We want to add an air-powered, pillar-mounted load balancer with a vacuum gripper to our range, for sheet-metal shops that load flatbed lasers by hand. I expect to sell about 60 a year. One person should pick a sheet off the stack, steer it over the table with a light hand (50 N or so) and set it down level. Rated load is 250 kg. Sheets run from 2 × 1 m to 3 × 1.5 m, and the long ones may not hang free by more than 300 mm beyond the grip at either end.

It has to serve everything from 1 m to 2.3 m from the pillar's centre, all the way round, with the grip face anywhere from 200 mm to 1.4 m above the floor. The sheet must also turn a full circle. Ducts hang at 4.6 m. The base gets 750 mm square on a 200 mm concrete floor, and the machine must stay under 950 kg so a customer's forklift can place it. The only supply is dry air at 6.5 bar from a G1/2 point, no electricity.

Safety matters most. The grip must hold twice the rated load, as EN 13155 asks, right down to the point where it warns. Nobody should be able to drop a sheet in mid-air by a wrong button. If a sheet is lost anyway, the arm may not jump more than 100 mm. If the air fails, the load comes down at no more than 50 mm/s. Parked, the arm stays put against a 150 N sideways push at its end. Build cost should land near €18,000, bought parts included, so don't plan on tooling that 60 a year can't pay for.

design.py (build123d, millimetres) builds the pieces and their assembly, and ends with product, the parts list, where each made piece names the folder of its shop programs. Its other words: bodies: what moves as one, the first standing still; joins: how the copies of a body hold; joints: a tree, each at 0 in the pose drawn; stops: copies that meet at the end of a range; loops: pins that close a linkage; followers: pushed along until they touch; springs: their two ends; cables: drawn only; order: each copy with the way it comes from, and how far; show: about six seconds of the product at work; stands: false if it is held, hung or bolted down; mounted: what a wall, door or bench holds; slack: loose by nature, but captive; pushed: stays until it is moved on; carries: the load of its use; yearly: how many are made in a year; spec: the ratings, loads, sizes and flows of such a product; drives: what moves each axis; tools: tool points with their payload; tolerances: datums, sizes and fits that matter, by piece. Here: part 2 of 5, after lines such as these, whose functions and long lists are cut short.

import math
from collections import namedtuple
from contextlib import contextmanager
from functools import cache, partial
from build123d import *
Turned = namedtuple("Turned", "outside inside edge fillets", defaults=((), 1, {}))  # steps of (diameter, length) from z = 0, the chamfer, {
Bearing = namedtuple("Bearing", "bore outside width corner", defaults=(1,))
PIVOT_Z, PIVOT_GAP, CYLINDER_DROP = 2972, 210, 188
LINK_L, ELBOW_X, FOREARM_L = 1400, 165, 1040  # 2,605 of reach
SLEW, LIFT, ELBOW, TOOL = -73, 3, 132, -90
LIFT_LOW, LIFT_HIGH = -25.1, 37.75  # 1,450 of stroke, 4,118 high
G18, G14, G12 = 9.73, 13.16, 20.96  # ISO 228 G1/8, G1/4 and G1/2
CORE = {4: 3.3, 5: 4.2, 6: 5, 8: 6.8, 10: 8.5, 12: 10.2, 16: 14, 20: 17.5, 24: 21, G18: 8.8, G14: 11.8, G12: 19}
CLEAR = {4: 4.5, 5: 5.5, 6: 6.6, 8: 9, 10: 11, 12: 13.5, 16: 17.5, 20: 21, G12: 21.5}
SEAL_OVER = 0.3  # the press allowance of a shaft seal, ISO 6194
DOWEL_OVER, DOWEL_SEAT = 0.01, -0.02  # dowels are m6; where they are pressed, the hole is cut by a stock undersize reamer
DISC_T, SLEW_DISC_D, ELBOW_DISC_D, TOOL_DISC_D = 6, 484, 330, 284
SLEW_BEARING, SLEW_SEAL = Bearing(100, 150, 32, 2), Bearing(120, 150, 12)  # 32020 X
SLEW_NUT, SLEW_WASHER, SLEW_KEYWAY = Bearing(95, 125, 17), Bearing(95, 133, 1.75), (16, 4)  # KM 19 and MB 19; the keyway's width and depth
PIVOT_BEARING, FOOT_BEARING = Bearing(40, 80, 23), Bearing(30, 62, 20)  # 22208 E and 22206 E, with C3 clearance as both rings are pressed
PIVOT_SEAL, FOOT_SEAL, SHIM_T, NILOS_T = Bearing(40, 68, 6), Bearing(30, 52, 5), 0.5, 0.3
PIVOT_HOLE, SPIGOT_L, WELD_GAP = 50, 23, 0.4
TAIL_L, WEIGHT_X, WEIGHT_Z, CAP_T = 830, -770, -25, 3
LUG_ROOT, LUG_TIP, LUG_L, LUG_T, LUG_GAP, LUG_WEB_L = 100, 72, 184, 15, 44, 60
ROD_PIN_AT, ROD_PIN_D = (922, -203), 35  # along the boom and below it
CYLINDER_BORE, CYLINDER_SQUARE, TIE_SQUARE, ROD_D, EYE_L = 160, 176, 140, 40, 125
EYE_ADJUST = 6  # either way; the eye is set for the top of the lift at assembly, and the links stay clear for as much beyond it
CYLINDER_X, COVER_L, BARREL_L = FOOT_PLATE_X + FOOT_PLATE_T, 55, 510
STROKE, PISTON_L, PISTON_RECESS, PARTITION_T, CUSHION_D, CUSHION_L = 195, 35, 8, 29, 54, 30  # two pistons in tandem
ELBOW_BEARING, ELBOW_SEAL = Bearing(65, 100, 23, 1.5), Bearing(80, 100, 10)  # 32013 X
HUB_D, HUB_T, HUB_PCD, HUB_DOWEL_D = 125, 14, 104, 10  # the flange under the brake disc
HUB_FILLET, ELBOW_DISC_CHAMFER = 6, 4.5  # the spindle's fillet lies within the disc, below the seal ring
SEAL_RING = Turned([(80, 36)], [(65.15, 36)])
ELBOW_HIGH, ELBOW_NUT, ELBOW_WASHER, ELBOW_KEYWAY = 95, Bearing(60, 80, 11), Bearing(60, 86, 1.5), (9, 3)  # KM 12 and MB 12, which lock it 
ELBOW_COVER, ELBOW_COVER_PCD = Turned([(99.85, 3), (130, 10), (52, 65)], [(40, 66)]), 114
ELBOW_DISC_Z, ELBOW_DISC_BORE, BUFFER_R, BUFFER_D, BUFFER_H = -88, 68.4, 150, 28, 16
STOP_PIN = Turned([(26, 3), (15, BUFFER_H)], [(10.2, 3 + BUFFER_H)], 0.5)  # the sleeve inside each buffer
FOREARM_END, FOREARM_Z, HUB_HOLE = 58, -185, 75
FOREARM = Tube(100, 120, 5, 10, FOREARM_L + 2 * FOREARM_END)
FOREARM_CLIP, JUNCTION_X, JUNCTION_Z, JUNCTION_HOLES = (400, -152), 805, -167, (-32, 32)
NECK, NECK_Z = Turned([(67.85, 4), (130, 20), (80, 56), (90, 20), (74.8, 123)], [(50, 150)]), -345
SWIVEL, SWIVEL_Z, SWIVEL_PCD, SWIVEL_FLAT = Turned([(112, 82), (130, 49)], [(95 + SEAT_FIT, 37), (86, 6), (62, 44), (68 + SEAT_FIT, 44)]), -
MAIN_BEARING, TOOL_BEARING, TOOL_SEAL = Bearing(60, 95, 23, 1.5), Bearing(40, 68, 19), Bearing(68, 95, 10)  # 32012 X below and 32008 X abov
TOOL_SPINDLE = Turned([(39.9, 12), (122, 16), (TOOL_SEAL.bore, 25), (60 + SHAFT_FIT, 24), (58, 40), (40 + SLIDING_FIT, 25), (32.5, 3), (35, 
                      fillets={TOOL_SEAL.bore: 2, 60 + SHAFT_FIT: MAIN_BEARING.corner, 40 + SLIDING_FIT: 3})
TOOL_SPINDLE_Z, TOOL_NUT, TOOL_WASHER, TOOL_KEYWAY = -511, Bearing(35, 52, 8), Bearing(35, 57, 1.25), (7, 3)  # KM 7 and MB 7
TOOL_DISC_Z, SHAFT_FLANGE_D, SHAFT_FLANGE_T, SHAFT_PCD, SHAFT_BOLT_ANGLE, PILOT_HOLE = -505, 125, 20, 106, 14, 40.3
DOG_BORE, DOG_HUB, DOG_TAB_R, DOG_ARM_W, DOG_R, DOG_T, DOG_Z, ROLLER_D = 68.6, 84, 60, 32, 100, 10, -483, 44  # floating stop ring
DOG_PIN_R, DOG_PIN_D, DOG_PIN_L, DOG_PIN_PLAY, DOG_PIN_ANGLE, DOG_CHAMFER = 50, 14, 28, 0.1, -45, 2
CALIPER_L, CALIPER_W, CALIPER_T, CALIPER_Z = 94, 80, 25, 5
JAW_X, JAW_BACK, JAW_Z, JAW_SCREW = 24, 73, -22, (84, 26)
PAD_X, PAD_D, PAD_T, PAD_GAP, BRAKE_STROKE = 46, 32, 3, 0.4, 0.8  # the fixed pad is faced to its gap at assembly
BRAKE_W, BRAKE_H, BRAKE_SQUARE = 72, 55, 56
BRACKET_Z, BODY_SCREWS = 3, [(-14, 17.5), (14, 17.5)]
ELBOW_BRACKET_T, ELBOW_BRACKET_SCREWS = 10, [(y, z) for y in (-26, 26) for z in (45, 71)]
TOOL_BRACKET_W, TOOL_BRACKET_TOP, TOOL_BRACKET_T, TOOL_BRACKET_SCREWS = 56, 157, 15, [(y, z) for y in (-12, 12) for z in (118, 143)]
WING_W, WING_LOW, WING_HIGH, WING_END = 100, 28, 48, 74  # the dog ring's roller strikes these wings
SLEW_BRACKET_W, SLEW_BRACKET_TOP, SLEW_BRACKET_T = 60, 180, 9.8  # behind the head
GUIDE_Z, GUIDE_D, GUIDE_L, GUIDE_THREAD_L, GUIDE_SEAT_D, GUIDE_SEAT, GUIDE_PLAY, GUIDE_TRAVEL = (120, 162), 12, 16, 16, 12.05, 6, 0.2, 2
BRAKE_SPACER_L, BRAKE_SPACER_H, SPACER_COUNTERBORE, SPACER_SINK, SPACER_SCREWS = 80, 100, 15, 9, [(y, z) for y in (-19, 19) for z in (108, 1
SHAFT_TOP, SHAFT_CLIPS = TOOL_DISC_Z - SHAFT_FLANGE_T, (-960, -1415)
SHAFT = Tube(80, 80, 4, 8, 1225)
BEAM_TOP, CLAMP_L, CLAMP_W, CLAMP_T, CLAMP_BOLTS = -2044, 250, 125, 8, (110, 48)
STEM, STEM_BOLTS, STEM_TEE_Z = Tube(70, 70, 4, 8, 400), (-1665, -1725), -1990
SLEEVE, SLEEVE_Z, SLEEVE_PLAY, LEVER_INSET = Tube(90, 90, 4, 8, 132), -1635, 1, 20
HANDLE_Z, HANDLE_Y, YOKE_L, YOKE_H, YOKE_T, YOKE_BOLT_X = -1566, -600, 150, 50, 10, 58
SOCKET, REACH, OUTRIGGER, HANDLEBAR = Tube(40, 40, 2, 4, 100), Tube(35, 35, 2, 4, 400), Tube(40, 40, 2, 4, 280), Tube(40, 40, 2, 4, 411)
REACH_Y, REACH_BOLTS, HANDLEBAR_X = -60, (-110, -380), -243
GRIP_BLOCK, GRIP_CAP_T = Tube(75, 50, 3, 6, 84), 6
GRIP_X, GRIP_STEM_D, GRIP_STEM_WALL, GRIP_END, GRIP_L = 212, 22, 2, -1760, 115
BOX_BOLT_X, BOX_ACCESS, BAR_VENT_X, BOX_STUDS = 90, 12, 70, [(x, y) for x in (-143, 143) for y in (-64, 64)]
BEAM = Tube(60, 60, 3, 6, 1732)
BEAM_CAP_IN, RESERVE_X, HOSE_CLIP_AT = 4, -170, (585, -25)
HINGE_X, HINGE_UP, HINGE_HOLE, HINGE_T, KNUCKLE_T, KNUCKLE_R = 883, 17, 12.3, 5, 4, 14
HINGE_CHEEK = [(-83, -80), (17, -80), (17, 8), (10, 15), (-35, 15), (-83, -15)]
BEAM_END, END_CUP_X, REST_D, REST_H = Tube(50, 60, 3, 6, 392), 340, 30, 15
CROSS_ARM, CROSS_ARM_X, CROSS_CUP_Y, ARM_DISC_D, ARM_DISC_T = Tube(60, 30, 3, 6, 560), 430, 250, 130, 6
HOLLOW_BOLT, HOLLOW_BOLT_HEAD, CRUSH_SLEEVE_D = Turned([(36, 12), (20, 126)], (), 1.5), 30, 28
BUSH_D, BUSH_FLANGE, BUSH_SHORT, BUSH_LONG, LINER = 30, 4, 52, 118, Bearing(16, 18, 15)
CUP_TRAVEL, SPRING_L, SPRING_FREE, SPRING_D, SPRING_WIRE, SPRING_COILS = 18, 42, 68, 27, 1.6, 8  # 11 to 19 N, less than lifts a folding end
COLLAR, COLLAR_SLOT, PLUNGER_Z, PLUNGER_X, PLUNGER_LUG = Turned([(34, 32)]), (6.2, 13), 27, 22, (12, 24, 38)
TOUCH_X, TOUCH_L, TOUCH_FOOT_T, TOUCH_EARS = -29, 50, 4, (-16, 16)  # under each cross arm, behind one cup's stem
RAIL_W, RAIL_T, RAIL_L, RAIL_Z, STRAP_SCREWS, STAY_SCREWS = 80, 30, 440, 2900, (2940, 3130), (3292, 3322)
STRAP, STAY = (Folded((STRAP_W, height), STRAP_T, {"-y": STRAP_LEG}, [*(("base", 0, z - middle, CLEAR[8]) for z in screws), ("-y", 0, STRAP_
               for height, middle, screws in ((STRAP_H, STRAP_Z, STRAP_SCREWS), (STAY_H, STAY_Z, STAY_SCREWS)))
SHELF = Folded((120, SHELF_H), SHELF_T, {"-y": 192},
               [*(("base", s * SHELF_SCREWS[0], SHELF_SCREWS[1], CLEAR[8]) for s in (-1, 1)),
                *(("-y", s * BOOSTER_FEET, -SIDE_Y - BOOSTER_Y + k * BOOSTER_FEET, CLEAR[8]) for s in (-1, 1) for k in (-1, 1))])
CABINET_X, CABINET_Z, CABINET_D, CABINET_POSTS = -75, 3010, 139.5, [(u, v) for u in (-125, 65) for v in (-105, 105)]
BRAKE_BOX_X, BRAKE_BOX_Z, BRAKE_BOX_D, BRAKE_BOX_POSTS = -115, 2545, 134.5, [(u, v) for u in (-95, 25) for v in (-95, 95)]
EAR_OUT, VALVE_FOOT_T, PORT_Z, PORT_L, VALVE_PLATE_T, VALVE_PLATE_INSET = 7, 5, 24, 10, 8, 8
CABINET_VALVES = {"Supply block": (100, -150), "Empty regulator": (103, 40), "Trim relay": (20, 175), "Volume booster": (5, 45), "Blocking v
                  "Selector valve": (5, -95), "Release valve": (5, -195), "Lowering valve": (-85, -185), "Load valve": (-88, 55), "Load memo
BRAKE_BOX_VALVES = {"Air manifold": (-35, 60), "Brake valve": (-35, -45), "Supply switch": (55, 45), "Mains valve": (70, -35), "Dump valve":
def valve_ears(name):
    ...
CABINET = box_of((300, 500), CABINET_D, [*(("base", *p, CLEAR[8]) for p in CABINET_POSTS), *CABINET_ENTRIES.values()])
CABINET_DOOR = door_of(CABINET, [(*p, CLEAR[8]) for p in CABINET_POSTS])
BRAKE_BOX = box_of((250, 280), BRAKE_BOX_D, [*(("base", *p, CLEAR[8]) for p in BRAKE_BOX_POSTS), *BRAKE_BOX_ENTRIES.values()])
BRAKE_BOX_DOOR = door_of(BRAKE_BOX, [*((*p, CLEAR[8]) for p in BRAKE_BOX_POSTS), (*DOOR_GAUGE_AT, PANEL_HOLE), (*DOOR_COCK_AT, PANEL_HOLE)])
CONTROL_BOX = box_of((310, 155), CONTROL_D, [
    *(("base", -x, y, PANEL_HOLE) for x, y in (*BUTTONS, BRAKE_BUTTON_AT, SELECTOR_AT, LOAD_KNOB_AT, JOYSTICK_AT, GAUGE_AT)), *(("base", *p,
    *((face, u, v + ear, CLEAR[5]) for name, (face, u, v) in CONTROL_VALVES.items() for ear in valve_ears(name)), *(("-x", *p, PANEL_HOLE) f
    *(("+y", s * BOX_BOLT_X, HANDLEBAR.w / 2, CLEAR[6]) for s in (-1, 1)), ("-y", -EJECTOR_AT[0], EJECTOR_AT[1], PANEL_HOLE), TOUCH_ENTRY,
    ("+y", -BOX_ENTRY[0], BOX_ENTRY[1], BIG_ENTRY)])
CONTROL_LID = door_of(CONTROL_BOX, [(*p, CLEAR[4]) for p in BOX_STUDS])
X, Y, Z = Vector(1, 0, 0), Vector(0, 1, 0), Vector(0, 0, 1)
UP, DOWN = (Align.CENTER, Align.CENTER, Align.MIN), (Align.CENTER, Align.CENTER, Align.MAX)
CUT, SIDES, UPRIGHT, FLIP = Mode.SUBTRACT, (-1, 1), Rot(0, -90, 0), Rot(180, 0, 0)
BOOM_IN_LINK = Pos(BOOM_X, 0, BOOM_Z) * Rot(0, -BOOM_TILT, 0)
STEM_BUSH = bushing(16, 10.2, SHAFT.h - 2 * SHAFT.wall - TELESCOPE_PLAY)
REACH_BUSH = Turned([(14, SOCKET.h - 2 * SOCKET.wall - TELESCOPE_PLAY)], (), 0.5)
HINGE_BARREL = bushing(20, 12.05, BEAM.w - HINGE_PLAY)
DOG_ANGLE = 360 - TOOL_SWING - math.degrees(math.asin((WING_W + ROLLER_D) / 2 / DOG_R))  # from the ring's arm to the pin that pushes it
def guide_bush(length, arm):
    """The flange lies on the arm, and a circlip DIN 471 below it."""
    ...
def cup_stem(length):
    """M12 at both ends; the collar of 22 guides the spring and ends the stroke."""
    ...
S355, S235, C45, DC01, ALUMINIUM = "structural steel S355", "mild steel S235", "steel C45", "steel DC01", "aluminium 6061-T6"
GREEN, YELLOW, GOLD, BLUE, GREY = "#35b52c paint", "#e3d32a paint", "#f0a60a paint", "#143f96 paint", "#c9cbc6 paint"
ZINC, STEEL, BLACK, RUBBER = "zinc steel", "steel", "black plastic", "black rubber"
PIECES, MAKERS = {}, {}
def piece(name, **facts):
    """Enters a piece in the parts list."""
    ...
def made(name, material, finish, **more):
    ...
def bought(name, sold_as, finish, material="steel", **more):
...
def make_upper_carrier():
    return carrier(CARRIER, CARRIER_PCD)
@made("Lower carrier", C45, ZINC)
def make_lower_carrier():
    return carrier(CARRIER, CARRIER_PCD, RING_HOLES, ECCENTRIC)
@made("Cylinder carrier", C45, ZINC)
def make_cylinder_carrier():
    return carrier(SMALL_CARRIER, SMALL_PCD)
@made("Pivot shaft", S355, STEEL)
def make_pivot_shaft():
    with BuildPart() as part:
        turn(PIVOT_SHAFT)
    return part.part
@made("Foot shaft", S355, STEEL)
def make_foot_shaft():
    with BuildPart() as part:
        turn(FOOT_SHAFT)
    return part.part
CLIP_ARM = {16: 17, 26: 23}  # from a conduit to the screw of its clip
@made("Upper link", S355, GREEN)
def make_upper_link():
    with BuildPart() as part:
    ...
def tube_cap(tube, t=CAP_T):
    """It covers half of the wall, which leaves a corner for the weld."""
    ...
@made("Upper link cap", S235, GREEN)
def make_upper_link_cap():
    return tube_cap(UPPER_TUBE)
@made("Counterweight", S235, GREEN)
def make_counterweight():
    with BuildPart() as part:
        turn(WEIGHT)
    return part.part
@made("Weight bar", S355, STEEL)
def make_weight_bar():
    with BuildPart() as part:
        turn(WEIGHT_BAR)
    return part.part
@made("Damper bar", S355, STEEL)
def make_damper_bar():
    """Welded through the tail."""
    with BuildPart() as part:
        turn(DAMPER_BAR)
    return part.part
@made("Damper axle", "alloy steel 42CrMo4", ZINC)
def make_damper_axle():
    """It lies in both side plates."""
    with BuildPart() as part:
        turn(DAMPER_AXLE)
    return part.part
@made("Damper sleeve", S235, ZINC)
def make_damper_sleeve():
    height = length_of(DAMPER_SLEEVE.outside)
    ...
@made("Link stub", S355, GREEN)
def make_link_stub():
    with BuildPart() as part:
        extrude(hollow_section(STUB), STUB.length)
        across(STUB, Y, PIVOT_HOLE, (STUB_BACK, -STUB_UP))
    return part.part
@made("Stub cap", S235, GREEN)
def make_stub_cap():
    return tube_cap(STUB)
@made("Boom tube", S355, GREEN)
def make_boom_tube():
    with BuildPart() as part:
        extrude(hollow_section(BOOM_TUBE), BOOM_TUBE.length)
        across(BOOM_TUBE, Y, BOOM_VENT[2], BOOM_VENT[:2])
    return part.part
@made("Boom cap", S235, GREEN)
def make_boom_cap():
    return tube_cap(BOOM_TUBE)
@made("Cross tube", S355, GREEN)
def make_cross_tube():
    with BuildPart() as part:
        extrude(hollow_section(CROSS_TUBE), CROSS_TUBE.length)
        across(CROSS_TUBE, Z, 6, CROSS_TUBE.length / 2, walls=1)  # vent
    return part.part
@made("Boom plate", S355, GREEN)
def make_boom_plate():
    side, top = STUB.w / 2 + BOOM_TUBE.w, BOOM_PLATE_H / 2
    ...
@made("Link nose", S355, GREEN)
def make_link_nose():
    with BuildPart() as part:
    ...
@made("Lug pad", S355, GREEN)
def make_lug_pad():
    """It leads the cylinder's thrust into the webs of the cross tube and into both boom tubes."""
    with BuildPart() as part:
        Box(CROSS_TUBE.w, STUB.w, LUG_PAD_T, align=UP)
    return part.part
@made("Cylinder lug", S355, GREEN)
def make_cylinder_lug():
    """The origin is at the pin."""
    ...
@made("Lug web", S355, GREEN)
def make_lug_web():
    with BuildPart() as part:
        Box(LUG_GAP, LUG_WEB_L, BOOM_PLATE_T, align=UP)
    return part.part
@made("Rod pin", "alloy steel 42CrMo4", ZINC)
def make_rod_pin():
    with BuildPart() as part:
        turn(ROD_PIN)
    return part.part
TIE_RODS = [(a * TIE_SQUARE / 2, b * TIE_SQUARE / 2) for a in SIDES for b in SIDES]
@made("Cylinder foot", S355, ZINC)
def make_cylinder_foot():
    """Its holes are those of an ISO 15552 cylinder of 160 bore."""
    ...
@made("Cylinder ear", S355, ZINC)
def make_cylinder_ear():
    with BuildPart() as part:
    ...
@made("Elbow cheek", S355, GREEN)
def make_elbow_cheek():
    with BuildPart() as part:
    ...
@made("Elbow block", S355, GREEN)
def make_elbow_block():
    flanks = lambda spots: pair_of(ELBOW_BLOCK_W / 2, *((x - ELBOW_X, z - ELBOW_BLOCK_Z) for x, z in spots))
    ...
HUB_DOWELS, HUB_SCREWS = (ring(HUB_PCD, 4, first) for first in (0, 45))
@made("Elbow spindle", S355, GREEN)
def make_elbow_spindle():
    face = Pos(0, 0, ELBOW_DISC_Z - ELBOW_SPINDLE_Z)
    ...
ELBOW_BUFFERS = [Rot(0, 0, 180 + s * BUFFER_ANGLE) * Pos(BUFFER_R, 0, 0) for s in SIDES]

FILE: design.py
@made("Elbow disc", S355, ZINC)
def make_elbow_disc():
    with BuildPart() as part:
        Cylinder(ELBOW_DISC_D / 2, DISC_T, align=UP)
        with Locations(FLIP):
            CounterSinkHole(ELBOW_DISC_BORE / 2, ELBOW_DISC_BORE / 2 + ELBOW_DISC_CHAMFER, DISC_T, 90)  # clears the spindle's fillet
        drilled(HUB_DOWEL_D, DISC_T, [Pos(0, 0, DISC_T) * p for p in HUB_DOWELS])  # four dowels and four screws carry the 1,900 N m of a blow on the stops
        drilled(CLEAR[10], DISC_T, [Pos(0, 0, DISC_T) * p for p in HUB_SCREWS + ELBOW_BUFFERS])
    return part.part


@made("Stop pin", C45, ZINC)
def make_stop_pin():
    with BuildPart() as part:
        turn(STOP_PIN)
    return part.part


@made("Seal ring", C45, STEEL)
def make_seal_ring():
    with BuildPart() as part:
        turn(SEAL_RING)
    return part.part


@made("Elbow cover", ALUMINIUM, "aluminium")
def make_elbow_cover():
    """Its dome holds grease."""
    with BuildPart() as part:
        turn(ELBOW_COVER)
        drilled(CLEAR[6], ELBOW_COVER.outside[1][1], ring(ELBOW_COVER_PCD, 4, 0, length_of(ELBOW_COVER.outside[:2])))
    return part.part


# ======== Forearm and tool swivel
@made("Forearm", S355, GREEN)
def make_forearm():
    with BuildPart() as part:
        extrude(hollow_section(FOREARM), FOREARM.length)
        across(FOREARM, Z, HUB_HOLE, FOREARM_END, FOREARM_END + FOREARM_L)
        across(FOREARM, -Y, 4, (FOREARM_END + FOREARM_CLIP[0], FOREARM_CLIP[1] - CLIP_ARM[26] - FOREARM_Z), walls=1)
        across(FOREARM, -Y, 5, *((FOREARM_END + JUNCTION_X + x, JUNCTION_Z - FOREARM_Z - 20) for x in JUNCTION_HOLES), walls=1)
    return part.part


@made("Forearm cap", S235, GREEN)
def make_forearm_cap():
    return tube_cap(FOREARM)


@made("Tool neck", S355, GREEN)
def make_tool_neck():
    with BuildPart() as part:
        turn(NECK)
        drilled(CLEAR[8], 20, ring(SWIVEL_PCD, 6, 0, length_of(NECK.outside[:2])))
    return part.part


@made("Swivel housing", C45, "blackened steel")
def make_swivel_housing():
    """The caliper's bracket stands on the flat at -y."""
    height = length_of(SWIVEL.outside)
    with BuildPart() as part:
        turn(SWIVEL)
        split(bisect_by=Plane((0, -SWIVEL_FLAT, 0), z_dir=Y), keep=Keep.TOP)
        tapped(8, 18, ring(SWIVEL_PCD, 6, 0, height))
        tapped(10, 18, [on((x, -SWIVEL_FLAT, TOOL_DISC_Z + DISC_T + z - SWIVEL_Z), -Y) for x, z in TOOL_BRACKET_SCREWS])
    return part.part


def shaft_screws(z):
    """In pairs before the shaft's faces, where the heads clear the weld."""
    return [p for s in SIDES for p in ring(SHAFT_PCD, 4, s * SHAFT_BOLT_ANGLE, z)]


DOG_PIN = Rot(0, 0, DOG_PIN_ANGLE) * Pos(DOG_PIN_R, 0, 0)


@made("Tool spindle", "alloy steel 42CrMo4", STEEL)
def make_tool_spindle():
    """A knock of 1.8 kN at the cups bends it with 3.2 kN m: 150 MPa at the lower cone and 340 in the fillet there, which is induction-hardened."""
    face, t = length_of(TOOL_SPINDLE.outside[:2]), TOOL_SPINDLE.outside[1][1]
    with BuildPart() as part:
        turn(TOOL_SPINDLE)
        keyway(TOOL_SPINDLE, *TOOL_KEYWAY)
        drilled(8, t, shaft_screws(face))
        drilled(DOG_PIN_D + DOWEL_SEAT, t, [Pos(0, 0, face) * DOG_PIN])
    return part.part


@made("Dog ring", S355, ZINC)
def make_dog_ring():
    """The spindle's pin beds in its tab and takes it along until the roller on its arm meets the bracket, which gives 550 degrees."""
    way = lambda s: X.rotate(Axis.Z, s * DOG_ANGLE)
    with BuildPart() as part:
        with BuildSketch():
            Circle(DOG_TAB_R)
            Polygon((0, 0), way(-1) * DOG_R, way(1) * DOG_R, align=None, mode=Mode.INTERSECT)
            with Locations((DOG_R / 2, 0)):
                SlotCenterToCenter(DOG_R, DOG_ARM_W)
            Circle(DOG_HUB / 2)
            with Locations(*(way(s) * DOG_PIN_R for s in SIDES)):
                Circle((DOG_PIN_D + DOG_PIN_PLAY) / 2, mode=CUT)
            Circle(DOG_BORE / 2, mode=CUT)
        extrude(amount=DOG_T)
        with Locations(FLIP):
            CounterSinkHole(DOG_BORE / 2, DOG_BORE / 2 + DOG_CHAMFER, DOG_T, 90)  # clears the spindle's fillet
        drilled(CLEAR[10], DOG_T, [Pos(DOG_R, 0, DOG_T)])
    return part.part


def shaft_disc(d, t, pins=()):
    with BuildPart() as part:
        Cylinder(d / 2, t, align=UP)
        rod(PILOT_HOLE, 0, t, CUT)
        drilled(CLEAR[8], t, shaft_screws(t))
        for pin in pins:
            drilled(DOG_PIN_D + 1, t, [Pos(0, 0, t) * pin])
    return part.part


@made("Tool disc", S355, ZINC)
def make_tool_disc():
    return shaft_disc(TOOL_DISC_D, DISC_T, [DOG_PIN])


# ======== Brake caliper, the same on all three upright axes
BRAKE_SCREWS = [(PAD_X + a * BRAKE_SQUARE / 2, b * BRAKE_SQUARE / 2) for a in SIDES for b in SIDES]
JAW_SCREWS = [on((JAW_SCREW[0], s * JAW_SCREW[1], JAW_Z), -Z) for s in SIDES]
JAW_FACE = -DISC_T - PAD_GAP - PAD_T


@made("Caliper body", ALUMINIUM, "aluminium")
def make_caliper_body():
    with BuildPart() as part:
        block((0, -CALIPER_W / 2, 0), (CALIPER_L, CALIPER_W / 2, CALIPER_T))
        drilled(PAD_D + 1, CALIPER_T, [Pos(PAD_X, 0, CALIPER_T)])
        drilled(6, CALIPER_T, [Pos(x, y, CALIPER_T) for x, y in BRAKE_SCREWS])
        drilled(8, CALIPER_T, [Pos(JAW_SCREW[0], s * JAW_SCREW[1], CALIPER_T) for s in SIDES])
        tapped(10, 23, [on((0, y, z - CALIPER_Z), -X) for y, z in BODY_SCREWS])
    return part.part


@made("Caliper jaw", ALUMINIUM, "aluminium")
def make_caliper_jaw():
    with BuildPart() as part:
        block((JAW_X, -CALIPER_W / 2, JAW_Z), (CALIPER_L, CALIPER_W / 2, CALIPER_Z))
        block((JAW_X, -CALIPER_W / 2, JAW_FACE), (JAW_BACK, CALIPER_W / 2, CALIPER_Z), CUT)
        countersunk(8, CALIPER_Z - JAW_Z, JAW_SCREWS)
    return part.part


def brake_bracket(half, t, screws=(), slots=()):
    """half: the right half of its outline. Countersunk screws leave it no play to slip in."""
    with BuildPart() as part:
        with BuildSketch():
            Polygon(*half, *((-x, z) for x, z in reversed(half)), align=None)
            for z in slots:
                with Locations((0, z - (GUIDE_TRAVEL + GUIDE_PLAY) / 2)):
                    SlotCenterToCenter(GUIDE_TRAVEL, GUIDE_D + GUIDE_PLAY, rotation=90, mode=CUT)
        extrude(amount=t)
        countersunk(10, t, [*(on((x, z, 0), -Z) for x, z in BODY_SCREWS), *(Pos(x, z, t) for x, z in screws)])
    return part.part


@made("Brake bracket", S355, ZINC)
def make_brake_bracket():
    side, wing = TOOL_BRACKET_W / 2, WING_W / 2
    half = [(side, BRACKET_Z), (side, WING_LOW), (wing, WING_LOW), (wing, WING_HIGH), (side, WING_END), (side, TOOL_BRACKET_TOP)]
    return brake_bracket(half, TOOL_BRACKET_T, TOOL_BRACKET_SCREWS)


@made("Painted brake bracket", S355, GREEN)
def make_painted_brake_bracket():
    """Short and wide, since the elbow's buffers stop against its caliper."""
    return brake_bracket([(CALIPER_W / 2, z) for z in (BRACKET_Z, CALIPER_Z + CALIPER_T + BRAKE_H)], ELBOW_BRACKET_T, ELBOW_BRACKET_SCREWS)


@made("Floating bracket", S355, ZINC)
def make_floating_bracket():
    """The slew disc is too stiff to give way to the fixed pad, so its caliper hangs in two slots and lifts as it bites."""
    return brake_bracket([(SLEW_BRACKET_W / 2, z) for z in (BRACKET_Z, SLEW_BRACKET_TOP)], SLEW_BRACKET_T, slots=GUIDE_Z)


SPACER_MIDDLE = sum(GUIDE_Z) / 2


@made("Brake spacer", S235, ZINC)
def make_brake_spacer():
    """Behind the head."""
    face = lambda spots: [Pos(x, z - SPACER_MIDDLE, BRAKE_SPACER_L) for x, z in spots]
    with BuildPart() as part:
        Box(SLEW_BRACKET_W, BRAKE_SPACER_H, BRAKE_SPACER_L, align=UP)
        with Locations(*face(SPACER_SCREWS)):
            CounterBoreHole(CLEAR[8] / 2, SPACER_COUNTERBORE / 2, SPACER_SINK)
        drilled(GUIDE_SEAT_D, GUIDE_SEAT, face((0, z) for z in GUIDE_Z))
        tapped(10, GUIDE_SEAT + GUIDE_THREAD_L + 2, face((0, z) for z in GUIDE_Z))
    return part.part


# ======== Shaft and handle; an upright tube has its x upward and its z toward -x
SHAFT_Z, STEM_Z = SHAFT_TOP - SHAFT.length, BEAM_TOP + CLAMP_T
SHAFT_CLIP_X = 6
CLAMP_HOLES = [(a * CLAMP_BOLTS[0], s * CLAMP_BOLTS[1]) for a in (-1, 0, 1) for s in SIDES]
YOKE_Y = SLEEVE_PLAY - SLEEVE.w / 2
SOCKET_Y, OUTRIGGER_Y = YOKE_Y - YOKE_T, HANDLE_Y + HANDLEBAR.w / 2


@made("Shaft flange", S355, YELLOW)
def make_shaft_flange():
    return shaft_disc(SHAFT_FLANGE_D, SHAFT_FLANGE_T)


@made("Shaft", S355, YELLOW)
def make_shaft():
    with BuildPart() as part:
        extrude(hollow_section(SHAFT), SHAFT.length)
        across(SHAFT, Z, CLEAR[10], *(z - SHAFT_Z for z in STEM_BOLTS))
        across(SHAFT, -Y, 4, *((z - SHAFT_Z, -SHAFT_CLIP_X - CLIP_ARM[26]) for z in SHAFT_CLIPS), walls=1)
    return part.part


@made("Stem", S355, ZINC)
def make_stem():
    with BuildPart() as part:
        extrude(hollow_section(STEM), STEM.length)
        across(STEM, Z, STEM_BUSH.outside[0][0] + WELD_GAP, *(z - STEM_Z for z in STEM_BOLTS))
        across(STEM, Y, G14, STEM_TEE_Z - STEM_Z, walls=1)
    return part.part


@made("Stem bush", S235, ZINC)
def make_stem_bush():
    with BuildPart() as part:
        turn(STEM_BUSH)
    return part.part


def clamp_plate():
    with BuildPart() as part:
        with BuildSketch():
            RectangleRounded(CLAMP_L, CLAMP_W, 6)
            with Locations(*CLAMP_HOLES):
                Circle(CLEAR[8] / 2, mode=CUT)
        extrude(amount=CLAMP_T)
    return part.part


@made("Stem plate", S355, ZINC)
def make_stem_plate():
    return clamp_plate()


@made("Clamp plate", S355, ZINC)
def make_clamp_plate():
    return clamp_plate()


@made("Handle sleeve", S235, GOLD)
def make_handle_sleeve():
    with BuildPart() as part:
        extrude(hollow_section(SLEEVE), SLEEVE.length)
        across(SLEEVE, Y, CLEAR[8], LEVER_INSET, SLEEVE.length - LEVER_INSET, walls=1)
        across(SLEEVE, -Z, CLEAR[8], LEVER_INSET, walls=1)
    return part.part


def yoke():
    with BuildPart() as part:
        with BuildSketch():
            RectangleRounded(YOKE_L, YOKE_H, 4)
        extrude(amount=YOKE_T)
        drilled(CLEAR[10], YOKE_T, [Pos(s * YOKE_BOLT_X, 0, YOKE_T) for s in SIDES])
    return part.part


@made("Yoke plate", S355, GOLD)
def make_yoke_plate():
    return yoke()


@made("Yoke strap", S355, ZINC)
def make_yoke_strap():
    return yoke()


@made("Handle socket", S235, GOLD)
def make_handle_socket():
    with BuildPart() as part:
        extrude(hollow_section(SOCKET), SOCKET.length)
        across(SOCKET, Z, CLEAR[8], SOCKET_Y - REACH_BOLTS[0])
    return part.part


@made("Handle reach", S235, ZINC)
def make_handle_reach():
    with BuildPart() as part:
        extrude(hollow_section(REACH), REACH.length)
        across(REACH, Z, REACH_BUSH.outside[0][0] + WELD_GAP, *(REACH_Y - y for y in REACH_BOLTS))
    return part.part


@made("Reach bush", S235, ZINC)
def make_reach_bush():
    with BuildPart() as part:
        turn(REACH_BUSH)
        rod(CLEAR[8], 0, length_of(REACH_BUSH.outside), CUT)
    return part.part


@made("Outrigger", S235, GOLD)
def make_outrigger():
    with BuildPart() as part:
        extrude(hollow_section(OUTRIGGER), OUTRIGGER.length)
        across(OUTRIGGER, Z, CLEAR[8], REACH_BOLTS[1] - OUTRIGGER_Y)
    return part.part


@made("Handlebar", S235, GOLD)
def make_handlebar():
    with BuildPart() as part:
        extrude(hollow_section(HANDLEBAR), HANDLEBAR.length)
        across(HANDLEBAR, Z, GRIP_STEM_D + WELD_GAP, -GRIP_X - HANDLEBAR_X)
        across(HANDLEBAR, -Y, BOX_ACCESS, BAR_VENT_X - HANDLEBAR_X, walls=1)
        for way, d in ((Z, BOX_ACCESS), (-Z, CLEAR[6])):  # the screws' heads bear on the lower wall
            across(HANDLEBAR, way, d, *(s * BOX_BOLT_X - HANDLEBAR_X for s in SIDES), walls=1)
    return part.part


@made("Grip block", S235, GOLD)
def make_grip_block():
    with BuildPart() as part:
        extrude(hollow_section(GRIP_BLOCK), GRIP_BLOCK.length)
        across(GRIP_BLOCK, Y, 6, GRIP_BLOCK.length - 20, walls=1)  # vent
    return part.part


@made("Grip block cap", S235, GOLD)
def make_grip_block_cap():
    return tube_cap(GRIP_BLOCK, GRIP_CAP_T)


GRIP_BLOCK_Z = HANDLE_Z + HANDLEBAR.h / 2 - GRIP_CAP_T / 2 - GRIP_BLOCK.length


@made("Long grip stem", S235, GOLD)
def make_long_grip_stem():
    """It goes through the handlebar and is welded to both walls."""
    with BuildPart() as part:
        rod(GRIP_STEM_D, 0, HANDLE_Z + HANDLEBAR.h / 2 - GRIP_END)
    return part.part


@made("Short grip stem", S235, GOLD)
def make_short_grip_stem():
    with BuildPart() as part:
        with BuildSketch():
            Circle(GRIP_STEM_D / 2)
            Circle(GRIP_STEM_D / 2 - GRIP_STEM_WALL, mode=CUT)
        extrude(amount=GRIP_BLOCK_Z - GRIP_CAP_T - GRIP_END)
    return part.part

# ======== Vacuum beam
@made("Beam", S355, GOLD)
def make_beam():
    """Welded shut, it holds a vacuum reserve of 5 litres."""
    middle = BEAM.length / 2
    with BuildPart() as part:
        extrude(hollow_section(BEAM), BEAM.length)
        across(BEAM, Z, CRUSH_SLEEVE_D + WELD_GAP, *(middle + s * CROSS_ARM_X for s in SIDES))
        across(BEAM, Z, G18, middle + RESERVE_X, walls=1)
    return part.part


@made("Beam cap", S235, GOLD)
def make_beam_cap():
    """It lies inside the beam's end."""
    with BuildPart() as part:
        with BuildSketch():
            RectangleRounded(*(size - 2 * BEAM.wall - WELD_GAP / 2 for size in (BEAM.w, BEAM.h)), BEAM.r - BEAM.wall)
        extrude(amount=CAP_T)
    return part.part


@made("Hinge cheek", S355, GOLD)
def make_hinge_cheek():
    with BuildPart() as part:
        with BuildSketch():
            Polygon(*HINGE_CHEEK, align=None)
            Circle(HINGE_HOLE / 2, mode=CUT)
        extrude(amount=HINGE_T)
    return part.part


@made("Hinge knuckle", S355, GOLD)
def make_hinge_knuckle():
    with BuildPart() as part:
        with BuildSketch() as outline:
            Polygon((-KNUCKLE_R, -50), (75, -50), (75, -HINGE_UP), (KNUCKLE_R / 2, KNUCKLE_R), (-KNUCKLE_R, KNUCKLE_R), align=None)
            fillet(outline.vertices().group_by(Axis.Y)[-1].sort_by(Axis.X)[0], KNUCKLE_R - 1)
            Circle((HINGE_BARREL.outside[0][0] + WELD_GAP) / 2, mode=CUT)
        extrude(amount=KNUCKLE_T)
    return part.part


@made("Hinge barrel", S235, GOLD)
def make_hinge_barrel():
    with BuildPart() as part:
        turn(HINGE_BARREL)
    return part.part


END_BACK = HINGE_X - BEAM.length / 2


@made("Beam end", S355, GOLD)
def make_beam_end():
    with BuildPart() as part:
        extrude(hollow_section(BEAM_END), BEAM_END.length)
        across(BEAM_END, Z, BUSH_D, END_BACK + END_CUP_X)
    return part.part


@made("Cross arm", S355, GOLD)
def make_cross_arm():
    middle = CROSS_ARM.length / 2
    with BuildPart() as part:
        extrude(hollow_section(CROSS_ARM), CROSS_ARM.length)
        across(CROSS_ARM, Z, CRUSH_SLEEVE_D + WELD_GAP, middle)
        across(CROSS_ARM, Z, BUSH_D, *(middle + s * CROSS_CUP_Y for s in SIDES))
        across(CROSS_ARM, -Z, 4, *((middle + CROSS_CUP_Y + TOUCH_X, y) for y in TOUCH_EARS), walls=1)
    return part.part


def crush_sleeve(tube):
    """Welded through the tube and dressed flush, so that the hollow bolt clamps solid steel."""
    with BuildPart() as part:
        rod(CRUSH_SLEEVE_D, 0, tube.h)
        rod(CLEAR[20], 0, tube.h, CUT)
    return part.part


@made("Beam sleeve", S355, GOLD)
def make_beam_sleeve():
    return crush_sleeve(BEAM)


@made("Cross arm sleeve", S355, GOLD)
def make_cross_arm_sleeve():
    return crush_sleeve(CROSS_ARM)


@made("Cross arm disc", S355, GOLD)
def make_cross_arm_disc():
    with BuildPart() as part:
        Cylinder(ARM_DISC_D / 2, ARM_DISC_T, align=UP)
        rod(CLEAR[20], 0, ARM_DISC_T, CUT)
    return part.part


@made("Hollow bolt", C45, ZINC)
def make_hollow_bolt():
    """M20; it clamps a cross arm and leads the vacuum through the beam."""
    height = length_of(HOLLOW_BOLT.outside)
    with BuildPart() as part:
        turn(HOLLOW_BOLT)
        hexagon(HOLLOW_BOLT_HEAD, 0, height, Mode.INTERSECT)
        rod(CORE[G14], 0, height, CUT)
        drilled(G14, 11, [on((0, 0, 0), -Z), Pos(0, 0, height)])
    return part.part


@made("Short guide bush", "brass C360", "nickel")
def make_short_guide_bush():
    with BuildPart() as part:
        turn(guide_bush(BUSH_SHORT, CROSS_ARM))
    return part.part


@made("Long guide bush", "brass C360", "nickel")
def make_long_guide_bush():
    with BuildPart() as part:
        turn(guide_bush(BUSH_LONG, BEAM_END))
    return part.part


def stem_threads(length):
    steps = cup_stem(length).outside
    return [thread(True, 12, 0, steps[0][1]), thread(True, 12, length_of(steps[:-1]), length_of(steps))]


@made("Short cup stem", "stainless steel 303", "stainless steel", threads=stem_threads(BUSH_SHORT))
def make_short_cup_stem():
    with BuildPart() as part:
        turn(cup_stem(BUSH_SHORT))
    return part.part


@made("Long cup stem", "stainless steel 303", "stainless steel", threads=stem_threads(BUSH_LONG))
def make_long_cup_stem():
    with BuildPart() as part:
        turn(cup_stem(BUSH_LONG))
    return part.part


@made("Stem collar", C45, ZINC, threads=[thread(False, 12, 0, length_of(COLLAR.outside))])
def make_stem_collar():
    """The load hangs on it, and a set screw locks it on the stem; the plunger rides in its slot and keeps the oval cup in line."""
    (d, height), (width, floor) = COLLAR.outside[0], COLLAR_SLOT
    with BuildPart() as part:
        turn(COLLAR)
        drilled(12, height, [Pos(0, 0, height)])
        block((-d, -width / 2, 0), (-floor, width / 2, height), CUT)
    return part.part


@made("Plunger lug", S235, GOLD)
def make_plunger_lug():
    t, width, height = PLUNGER_LUG
    with BuildPart() as part:
        block((-width / 2, 0, 0), (width / 2, height, t))
        drilled(10, t, [Pos(0, PLUNGER_Z, t)])
    return part.part


@made("Cup spring", "stainless steel 304", "stainless steel")
def make_cup_spring():
    with BuildPart() as part:
        rod(SPRING_D, 0, SPRING_L)
        rod(SPRING_D - 2 * SPRING_WIRE, 0, SPRING_L, CUT)
    return part.part


# ======== Brackets and boxes
@made("Tank rail", ALUMINIUM, "aluminium")
def make_tank_rail():
    with BuildPart() as part:
        block((0, -RAIL_W / 2, 0), (RAIL_L, RAIL_W / 2, RAIL_T))
        drilled(CLEAR[8], RAIL_T, [Pos(z - RAIL_Z, 0, RAIL_T) for z in (*STRAP_SCREWS, *STAY_SCREWS)])
    return part.part


@made("Tank strap", S235, ZINC)
def make_tank_strap():
    with BuildPart() as part:
        fold(STRAP)
    return part.part


@made("Tank stay", S235, ZINC)
def make_tank_stay():
    """The tank's upper neck slides in it."""
    with BuildPart() as part:
        fold(STAY)
    return part.part


@made("Booster shelf", S235, ZINC)
def make_booster_shelf():
    with BuildPart() as part:
        fold(SHELF)
    return part.part


@made("Cabinet", DC01, GREY)
def make_cabinet():
    with BuildPart() as part:
        fold(CABINET)
    return part.part


def valve_plate(box, posts, valves):
    with BuildPart() as part:
        with BuildSketch():
            RectangleRounded(*(size - 2 * VALVE_PLATE_INSET for size in box.size), 5)
            with Locations(*posts):
                Circle(CLEAR[8] / 2, mode=CUT)
        extrude(amount=VALVE_PLATE_T)
        drilled(5, VALVE_PLATE_T, [Pos(u + ear, v, VALVE_PLATE_T) for name, (u, v) in valves.items() for ear in valve_ears(name)])
    return part.part


@made("Cabinet plate", ALUMINIUM, "aluminium")
def make_cabinet_plate():
    return valve_plate(CABINET, CABINET_POSTS, CABINET_VALVES)


@made("Brake box plate", ALUMINIUM, "aluminium")
def make_brake_box_plate():
    return valve_plate(BRAKE_BOX, BRAKE_BOX_POSTS, BRAKE_BOX_VALVES)


@made("Cabinet door", DC01, GREY)
def make_cabinet_door():
    with BuildPart() as part:
        fold(CABINET_DOOR)
    return part.part


@made("Brake box", DC01, BLUE)
def make_brake_box():
    with BuildPart() as part:
        fold(BRAKE_BOX)
    return part.part


@made("Brake box door", DC01, BLUE)
def make_brake_box_door():
    with BuildPart() as part:
        fold(BRAKE_BOX_DOOR)
    return part.part


@made("Control box", DC01, "#dfe3e8 paint")
def make_control_box():
    with BuildPart() as part:
        fold(CONTROL_BOX)
    return part.part


@made("Control box lid", DC01, GREY)
def make_control_box_lid():
    with BuildPart() as part:
        fold(CONTROL_LID)
    return part.part


# ======== Standard parts
FLATS = {4: 7, 5: 8, 6: 10, 8: 13, 10: 16, 12: 18, 16: 24, 20: 30, 30: 46, 36: 55}
KEY = {4: 3, 5: 4, 6: 5, 8: 6, 10: 8, 12: 10, 16: 14}
CAP_HEAD, HEX_HEAD, BUTTON_HEAD = {5: 8.5, 6: 10, 8: 13, 10: 16, 12: 18, 16: 24}, {8: 5.3, 10: 6.4, 12: 7.5, 16: 10}, {4: 7.6, 5: 9.5, 6: 10.5, 8: 14}
NUT_H = {"ISO4032": {6: 5.2, 16: 14.8}, "ISO4035": {6: 3.2, 16: 8, 36: 18}, "ISO7040": {5: 4.7, 8: 6.8, 10: 8.4, 12: 10.8, 20: 18}, "ISO10513": {30: 30}}
WASHERS = {10: (10.5, 20, 2), 16: (17, 30, 3), 20: (21, 37, 3)}
LOCKING_WASHERS = {8: (8.7, 13.5, 2.5), 10: (10.7, 16.6, 2.5), 16: (17, 25.4, 3.4)}  # bore, outside and height of a pair
KINDS = {"ISO4762": "Cap screw", "ISO4017": "Bolt", "ISO7380": "Button screw", "ISO10642": "Sunk screw", "ISO4032": "Nut", "ISO4035": "Thin nut", "ISO7040": "Lock nut", "ISO4026": "Set screw"}


def chamfered_hexagon(flats, height):
    corner, c = flats * 0.58, flats * 0.06
    hexagon(flats, 0, height)
    spin([(0, 0), (flats / 2, 0), (corner, c), (corner, height - c), (flats / 2, height), (0, height)], Mode.INTERSECT)


def make_screw(standard, d, length):
    tip = [(0, -length), (d / 2 - 0.6, -length), (d / 2, 0.6 - length)]
    with BuildPart() as part:
        if standard == "ISO4017":
            chamfered_hexagon(FLATS[d], HEX_HEAD[d])
            spin([*tip, (d / 2, 0), (0, 0)])
        elif standard == "ISO4762":
            r = CAP_HEAD[d] / 2
            spin([*tip, (d / 2, 0), (r, 0), (r, 0.9 * d), (r - 0.1 * d, d), (0, d)])
            hexagon(KEY[d], 0.45 * d, d, CUT)
        elif standard == "ISO4026":
            spin([*tip, (d / 2, 0), (0, 0)])
            hexagon(d / 2, -d / 2, 0, CUT)
        elif standard == "ISO7380":
            r, k = BUTTON_HEAD[d] / 2, 0.55 * d
            spin([*tip, (d / 2, 0), (r, 0), (r, 0.2 * k), (0.8 * r, 0.62 * k), (0.45 * r, k), (0, k)])
            hexagon(0.62 * d, 0.4 * k, k, CUT)
        else:
            spin([*tip, (d / 2, -0.62 * d), (1.12 * d, 0), (0, 0)])
            hexagon(0.62 * d, -0.44 * d, 0, CUT)
    return part.part


def make_nut(standard, d):
    height, flats = NUT_H[standard][d], FLATS[d]
    with BuildPart() as part:
        chamfered_hexagon(flats, height)
        if standard == "ISO7040":
            rod(0.9 * flats, height, height + 0.3 * d)
        rod(d, 0, 2 * d, CUT)
    return part.part


def make_ring(bore, outside, height):
    with BuildPart() as part:
        rod(outside, 0, height)
        rod(bore, 0, height, CUT)
    return part.part


def make_pin(d, length, start=0):
    with BuildPart() as part:
        spin([(0, start), (d / 2 - 0.6, start), (d / 2, start + 0.6), (d / 2, start + length - 0.6), (d / 2 - 0.6, start + length), (0, start + length)])
    return part.part


def standard_part(name, make, **facts):
    if name not in PIECES:
        piece(name, **facts)(make)
    return name


def screw(standard, d, length, paint=None):
    name = f"{'Painted ' + KINDS[standard].lower() if paint else KINDS[standard]} M{d}x{length}"
    return standard_part(name, partial(make_screw, standard, d, length), bought=f"{standard} M{d}x{length}", finish=paint or ZINC)


def nut(standard, d):
    return standard_part(f"{KINDS[standard]} M{d}", partial(make_nut, standard, d), bought=f"{standard} M{d}", finish=ZINC)


def washer(d):
    return standard_part(f"Washer M{d}", partial(make_ring, *WASHERS[d]), bought=f"ISO7089 M{d}", finish=ZINC)


def locking_washer(d):
    """A pair of wedge-locking washers, drawn as one ring without their cams and teeth."""
    return standard_part(f"Locking washer M{d}", partial(make_ring, *LOCKING_WASHERS[d]), bought=f"wedge-locking washer pair DIN 25201-4 M{d}", finish=ZINC, material="steel")


def dowel(d, length):
    return standard_part(f"Dowel {d}x{length}", partial(make_pin, d + DOWEL_OVER, length), bought=f"hardened dowel pin ISO 8734 {d} x {length}", finish=STEEL, material="steel")


def make_spacer(d, length, stud):
    with BuildPart() as part:
        hexagon(FLATS[d], 0, length)
        if stud:
            rod(d, -stud, 0)
        drilled(d, 14, [Pos(0, 0, length), *([] if stud else [on((0, 0, 0), -Z)])])
    return part.part


def spacer(d, length, stud=12):
    threads = [thread(False, d, length, length - 14), thread(True, d, 0, -stud) if stud else thread(False, d, 0, 14)]
    return standard_part(f"Spacer M{d}x{length}", partial(make_spacer, d, length, stud), bought=f"hexagon spacer M{d} x {length}", finish=ZINC, material="steel", threads=threads)


# Chemical anchors M16, bonded 125 deep in the concrete; only what stands above the floor is drawn, and the floor is their host
piece("Anchor stud", bought="ROD M16x50", finish=ZINC, hosted=True)(partial(make_pin, 16, 50, -50))
piece("Clinch stud", bought="STUD M4x10", finish=ZINC)(partial(make_pin, 4, 10))
bought("Weight nut", "all-metal lock nut ISO 10513 M30 x 2", ZINC, threads=[thread(False, 30, 0, NUT_H["ISO10513"][30], 2)])(partial(make_nut, "ISO10513", 30))
bought("Circlip", "circlip DIN 471 35 x 1.5", "blackened steel")(partial(make_ring, 33, 42, 1.5))
bought("Damper circlip", "circlip DIN 471 20 x 1.2", "blackened steel")(partial(make_ring, 19, 26, 1.2))
bought("Bush circlip", "circlip DIN 471 30 x 1.5", "blackened steel")(partial(make_ring, 28.6, 36, 1.5))


@bought("Weld nut", "weld nut DIN 929 M8", GOLD, threads=[thread(False, 8, 0, 6.5)])
def make_weld_nut():
    with BuildPart() as part:
        chamfered_hexagon(14, 6.5)
        rod(8, 0, 6.5, CUT)
    return part.part


@bought("Guide screw", "shoulder screw ISO 7379 12 x 16, M10", "blackened steel", threads=[thread(True, 10, -GUIDE_L, -GUIDE_L - GUIDE_THREAD_L)])
def make_guide_screw():
    with BuildPart() as part:
        rod(18, 0, 9)
        rod(GUIDE_D - 0.02, -GUIDE_L, 0)
        rod(10, -GUIDE_L - GUIDE_THREAD_L, -GUIDE_L)
        hexagon(6, 4, 9, CUT)
    return part.part


@bought("Door lock", "screw lock M8 with a black head, for a double-bit key", BLACK, threads=[thread(True, 8, 0, -12)])
def make_door_lock():
    with BuildPart() as part:
        spin([(0, -12), (4, -12), (4, 0), (15, 0), (14, 5), (12, 7), (0, 7)])
        rod(14, 2, 7, CUT)
        block((-1.5, -5, 2), (1.5, 5, 6))
    return part.part


@bought("Door key", "double-bit cabinet key", BLACK, "PA6-GF30")
def make_door_key():
    """z = 0 is the eye that it hangs by."""
    with BuildPart() as part:
        with BuildSketch(Plane.YZ) as bow:
            Polygon((0, 10), (-24, -18), (0, -46), (24, -18), align=None)
            fillet(bow.vertices(), 5)
            Circle(2, mode=CUT)
        extrude(amount=4, both=True)
        rod(7, -56, -38)
    return part.part


# ======== Bearings and seals
def make_taper_ring(bearing, cup):
    """z = 0 is the back of the cone; the cone is drawn with its rollers."""
    r, big, t, corner = bearing.bore / 2, bearing.outside / 2, bearing.width, bearing.corner
    wide, narrow, start = big - 0.14 * (big - r), big - 0.42 * (big - r), 0.25 * t
    with BuildPart() as part:
        if cup:
            spin([(wide, start), (big, start), (big, t - 1), (big - 1, t), (narrow, t)])
        else:
            spin([(r, corner), (r + corner, 0), ((r + big) / 2, 0), ((r + big) / 2, start / 2), (wide - 0.03, start / 2), (wide - 0.03, start), (narrow - 0.03, t), (r, t)])
    return part.part


def make_radial_ring(bearing, outer):
    r, big, t = bearing.bore / 2, bearing.outside / 2, bearing.width
    track, race, rim, rib, play = r + 3.2, r + 5.2, big - 4.6, 3, 0.015
    with BuildPart() as part:
        if outer:
            spin([(track + play, rib + play), (race + play, rib + play), (race + play, 1), (rim, 1), (rim, 0), (big - 1, 0), (big, 1), (big, t - 1), (big - 1, t),
                  (rim, t), (rim, t - 1), (race + play, t - 1), (race + play, t - rib - play), (track + play, t - rib - play)])
        else:
            spin([(r, 1), (r + 1, 0), (race, 0), (race, rib), (track, rib), (track, t - rib), (race, t - rib), (race, t), (r + 1, t), (r, t - 1)])
    return part.part


def make_lip_seal(seal):
    r, big, t = seal.bore / 2, seal.outside / 2, seal.width
    with BuildPart() as part:
        spin([(r + 1, 0), (big, 0), (big, t), (big - 2, t), (big - 2, 2), (r + 2.5, 2), (r + 2, t - 1), (r + 0.5, t - 1), (r - 0.6, t - 2.5)])
    return part.part


def make_slotted_nut(bore, outside, height):
    with BuildPart() as part:
        turn(Turned([(outside, height)], [(bore, height)], 0.8))
        with Locations(*ring(outside, 4, 0)):
            Box(0.06 * outside, 0.09 * outside, height, align=UP, mode=CUT)
    return part.part


def make_tab_washer(sizes, lock_nut, slot):
    """Its inner tab lies in the keyway, and an outer one is bent into a slot of the nut once the bearings are set."""
    floor, tab, t = 0.47 * lock_nut.outside + 0.1, 0.08 * lock_nut.outside, sizes.width
    with BuildPart() as part:
        with BuildSketch():
            Circle(floor + t)
            with PolarLocations(0, 16, 360 / 17, 360 * 16 / 17):
                Rectangle(sizes.outside / 2, tab, align=(Align.MIN, Align.CENTER))
            Circle(sizes.bore / 2 + 0.05, mode=CUT)
            with Locations((sizes.bore / 2, 0)):
                Rectangle(2 * slot[1] - 1, slot[0] - 1)
        extrude(amount=t)
        block((floor, -tab / 2, 0), (floor + t, tab / 2, t + lock_nut.width / 2))
    return part.part


for axis, code, sizes, grams in (("Slew", "32020 X", SLEW_BEARING, 1900), ("Elbow", "32013 X", ELBOW_BEARING, 630),
                                 ("Tool main", "32012 X", MAIN_BEARING, 590), ("Tool", "32008 X", TOOL_BEARING, 270)):
    for name, is_cup, share in (("cone", False, 0.65), ("cup", True, 0.35)):
        bought(f"{axis} bearing {name}", f"taper roller bearing {code}", STEEL, grams=round(grams * share))(partial(make_taper_ring, sizes, is_cup))
for axis, code, sizes, grams in (("Pivot", "spherical roller bearing 22208 E/C3", PIVOT_BEARING, 520), ("Foot", "spherical roller bearing 22206 E/C3", FOOT_BEARING, 290)):
    bought(f"{axis} bearing inner", code, STEEL, grams=round(0.2 * grams))(partial(make_radial_ring, sizes, False))
    bought(f"{axis} bearing outer", code, STEEL, grams=round(0.8 * grams))(partial(make_radial_ring, sizes, True))
    bought(f"{axis} grease ring", f"sheet-steel sealing ring for {code}", STEEL)(partial(make_ring, sizes.bore + 0.1, sizes.outside - 10, NILOS_T))
for axis, bore, outside in (("Pivot", 63, 80), ("Foot", 53, 62)):  # chosen at assembly to take up the side play
    bought(f"{axis} shim", f"laminated shim {bore} x {outside} x {SHIM_T}", STEEL)(partial(make_ring, bore, outside - 0.2, SHIM_T))
for axis, sizes in (("Slew", SLEW_SEAL), ("Elbow", ELBOW_SEAL), ("Tool", TOOL_SEAL), ("Pivot", PIVOT_SEAL), ("Foot", FOOT_SEAL)):
    bought(f"{axis} seal", "shaft seal DIN 3760 {} x {} x {} NBR".format(*sizes), RUBBER, "rubber NBR")(partial(make_lip_seal, sizes._replace(outside=sizes.outside + SEAL_OVER)))
for axis, size, pitch, lock_nut, sizes, slot in (("Slew", 19, 2, SLEW_NUT, SLEW_WASHER, SLEW_KEYWAY), ("Elbow", 12, 2, ELBOW_NUT, ELBOW_WASHER, ELBOW_KEYWAY),
                                                 ("Tool", 7, 1.5, TOOL_NUT, TOOL_WASHER, TOOL_KEYWAY)):  # turned by a socket from above
    bought(f"{axis} nut", f"slotted nut KM {size}, M{lock_nut.bore} x {pitch}", STEEL, threads=[thread(False, lock_nut.bore, 0, lock_nut.width, pitch)])(partial(make_slotted_nut, *lock_nut[:3]))
    bought(f"{axis} tab washer", f"tab washer MB {size}", STEEL)(partial(make_tab_washer, sizes, lock_nut, slot))


@bought("Grease nipple", "grease nipple DIN 71412 C M6, 90 degrees", ZINC, threads=[thread(True, 6, 0, -5.5)])
def make_grease_nipple():
    with BuildPart() as part:
        rod(6, -5.5, 0)
        block((-4.5, -4.5, 0), (4.5, 4.5, 11))
        rod(4.4, (0, 0, 6.5), (11, 0, 6.5))
        with Locations((11, 0, 6.5)):
            Sphere(3.25)
    return part.part


@bought("Long grease nipple", "grease nipple DIN 71412 A M6 on an extension of 50", ZINC, threads=[thread(True, 6, 0, -5.5)])
def make_long_grease_nipple():
    """It reaches out from behind the cabinet."""
    with BuildPart() as part:
        spin([(0, -5.5), (3, -5.5), (3, 0), (4, 0), (4, 50), (2.2, 54), (2.2, 57), (3.25, 58.5), (2, 61), (0, 61)])
        hexagon(8, 42, 50)
    return part.part


# ======== Lift cylinder; z runs along it, its ports look toward +x
CYLINDER = "cushioned tandem tie-rod air cylinder 160 x 195, rod 135 longer, 10 bar, low-friction seals"
G34, G34_PITCH, COVER_SPIGOT, GLAND_D, GLAND_L = 26.44, 1.814, 10, 65, 60

LOWER_LINK = Pos(0, 0, PIVOT_Z) * Rot(0, -LIFT, 0)


def strut(lift):
    """From the cylinder's pivot to the rod's pin."""
    return (Rot(0, -lift, 0) * BOOM_IN_LINK * Pos(ROD_PIN_AT[0], 0, ROD_PIN_AT[1])).position + Z * CYLINDER_DROP


STRUT, ROD_NUT_H, ROD_THREAD_L = strut(LIFT), NUT_H["ISO4035"][36], 72
BORE_X, PISTON_PITCH = CYLINDER_X + COVER_L + COVER_SPIGOT, BARREL_L - 2 * COVER_SPIGOT - STROKE - PISTON_L
PISTON_X = BORE_X + STRUT.length - strut(LIFT_LOW).length  # the two cushions end the lift
PARTITION_X = BORE_X + (PISTON_L + STROKE + PISTON_PITCH - PARTITION_T) / 2
ROD_SHOULDER = STRUT.length - EYE_L - ROD_NUT_H - EYE_ADJUST
COVER_PORT = thread(False, G34, (CYLINDER_SQUARE / 2, 0, COVER_L / 2), (CYLINDER_SQUARE / 2 - 16, 0, COVER_L / 2), G34_PITCH)


def cylinder_cover(inner_face, way):
    with BuildSketch() as square:
        RectangleRounded(CYLINDER_SQUARE, CYLINDER_SQUARE, 18)
    extrude(square.sketch, COVER_L)
    rod(CYLINDER_BORE, inner_face, inner_face + way * COVER_SPIGOT)
    spin([(r, inner_face + way * z) for r, z in ((77.6, 3), (81, 3), (81, 7), (77.6, 7))], CUT)  # O-ring groove
    rod(CUSHION_D + 2, inner_face + way * COVER_SPIGOT, inner_face - way * 40, CUT)  # cushion chamber
    rod(20, (0, 0, COVER_L / 2), (CYLINDER_SQUARE / 2, 0, COVER_L / 2), CUT)
    rod(G34, COVER_PORT["from"], COVER_PORT["to"], CUT)
    rod(14, (0, -CYLINDER_SQUARE / 2, COVER_L / 2), (0, -CYLINDER_SQUARE / 2 - 9, COVER_L / 2))  # the cushion's screw
    drilled(16, COVER_L, [Pos(x, y, COVER_L) for x, y in TIE_RODS])


@bought("Rear cover", CYLINDER, "aluminium", "aluminium", grams=3000, threads=[COVER_PORT, *(thread(False, 16, (x, y, 0), (x, y, COVER_L)) for x, y in TIE_RODS)])
def make_rear_cover():
    with BuildPart() as part:
        cylinder_cover(COVER_L, 1)
    return part.part


@bought("Front cover", CYLINDER, "#8d9096 paint", "aluminium", grams=3000, threads=[COVER_PORT])
def make_front_cover():
    with BuildPart() as part:
        cylinder_cover(0, -1)
        with BuildSketch(Plane.XY.offset(COVER_L)):
            RectangleRounded(CYLINDER_SQUARE - 12, CYLINDER_SQUARE - 12, 12)
            with Locations(*TIE_RODS):
                Circle(24, mode=CUT)
            for angle in (0, 45, 90, 135):
                Rectangle(2 * CYLINDER_SQUARE, 7, rotation=angle, mode=CUT)
        extrude(amount=-11, mode=CUT)
        rod(GLAND_D, COVER_L - 12, COVER_L + GLAND_L)
        rod(ROD_D + 10, 0, COVER_L + GLAND_L, CUT)
    return part.part


@bought("Piston", CYLINDER, "aluminium", "aluminium")
def make_piston():
    groove, land = CYLINDER_BORE - 14, CYLINDER_BORE - 2
    with BuildPart() as part:
        turn(Turned([(land, 3), (groove, 10), (land, 3), (CYLINDER_BORE - 6, 14), (land, 5)],
                    [(70, PISTON_RECESS), (ROD_D - 0.02, PISTON_L - 2 * PISTON_RECESS), (70, PISTON_RECESS)], 0))
    return part.part


ROD_END, ROD_WAY = ROD_SHOULDER - PISTON_X + CUSHION_L, 9  # from the rod's rear end; the two air ways lie beside its axis


@bought("Piston rod", CYLINDER, "chrome", threads=[thread(True, 36, ROD_END, ROD_END + ROD_THREAD_L, 2)])
def make_piston_rod():
    """One way leads the air behind the second piston, the other vents the room before the first. It is drawn in one with both cushion collars."""
    collar, between = CUSHION_L + PISTON_RECESS, PISTON_PITCH + PISTON_L - 2 * PISTON_RECESS
    behind, before = CUSHION_L + PISTON_RECESS / 2, CUSHION_L + PISTON_L - PISTON_RECESS / 2
    with BuildPart() as part:
        turn(Turned([(CUSHION_D, collar), (ROD_D, between), (CUSHION_D, collar), (ROD_D, ROD_END - between - 2 * collar), (36, ROD_THREAD_L)]))
        for s, start, mouths in ((1, 0, [behind + PISTON_PITCH]), (-1, before - 5, [before, before + PISTON_PITCH])):
            rod(10, (s * ROD_WAY, 0, start), (s * ROD_WAY, 0, mouths[-1] + 5), CUT)
            for z in mouths:
                rod(7, (s * ROD_WAY, 0, z), (s * CUSHION_D, 0, z), CUT)
    return part.part


@bought("Barrel", CYLINDER, "aluminium", "aluminium")
def make_barrel():
    """The partition between the two pistons is drawn in one with it."""
    near = PARTITION_X - CYLINDER_X - COVER_L
    with BuildPart() as part:
        turn(Turned([(CYLINDER_BORE + 10, BARREL_L)], [(CYLINDER_BORE, near), (ROD_D + 0.2, PARTITION_T - 10), (ROD_D + 10, 10), (CYLINDER_BORE, BARREL_L - near - PARTITION_T)], 0))
    return part.part


TIE_ROD_L = 2 * COVER_L + BARREL_L - 30


@bought("Tie rod", CYLINDER, ZINC, threads=[thread(True, 16, -TIE_ROD_L, 30 - TIE_ROD_L)])
def make_tie_rod():
    """With its nut; z = 0 is the front cover's face."""
    with BuildPart() as part:
        chamfered_hexagon(24, 14)
        rod(16, -TIE_ROD_L, 17)
    return part.part


bought("Piston seal", CYLINDER, RUBBER, "rubber NBR")(partial(make_lip_seal, Bearing(CYLINDER_BORE - 14, CYLINDER_BORE + 0.8, 10)))
bought("Wear band", CYLINDER, "#d8c98e plastic", "acetal (POM)")(partial(make_ring, CYLINDER_BORE - 6, CYLINDER_BORE - 0.1, 14))
bought("Cover seal", CYLINDER, RUBBER, "rubber NBR")(partial(make_ring, CYLINDER_BORE - 4.8, CYLINDER_BORE + 0.6, 3))
bought("Rod bush", CYLINDER, "bronze", "sintered bronze")(partial(make_ring, ROD_D + 0.06, ROD_D + 10, 50))
for name in ("Rod wiper", "Partition seal"):
    bought(name, CYLINDER, RUBBER, "rubber NBR")(partial(make_lip_seal, Bearing(ROD_D, ROD_D + 10, 10)))
bought("Rod nut", "thin nut ISO 8675 M36 x 2", ZINC, threads=[thread(False, 36, 0, ROD_NUT_H, 2)])(partial(make_nut, "ISO4035", 36))
ROD_EYE = "rod end ISO 8139 M36 x 2, bore 35"


@bought("Rod eye", ROD_EYE, ZINC, threads=[thread(False, 36, -EYE_L, 56 - EYE_L, 2)])
def make_rod_eye():
    with BuildPart() as part:
        rod(80, (-15, 0, 0), (15, 0, 0))
        spin([(0, -EYE_L), (28, -EYE_L), (28, 20 - EYE_L), (23, 26 - EYE_L), (21, -55), (14, -34), (0, -34)])
        rod(36, -EYE_L, 56 - EYE_L, CUT)
        Sphere(31, mode=CUT)
    return part.part


@bought("Rod eye ball", ROD_EYE, STEEL)
def make_rod_eye_ball():
    with BuildPart() as part:
        Sphere(30.97)
        Box(LUG_GAP - 1, 70, 70, mode=Mode.INTERSECT)
        rod(ROD_PIN_D, (-LUG_GAP, 0, 0), (LUG_GAP, 0, 0), CUT)
    return part.part
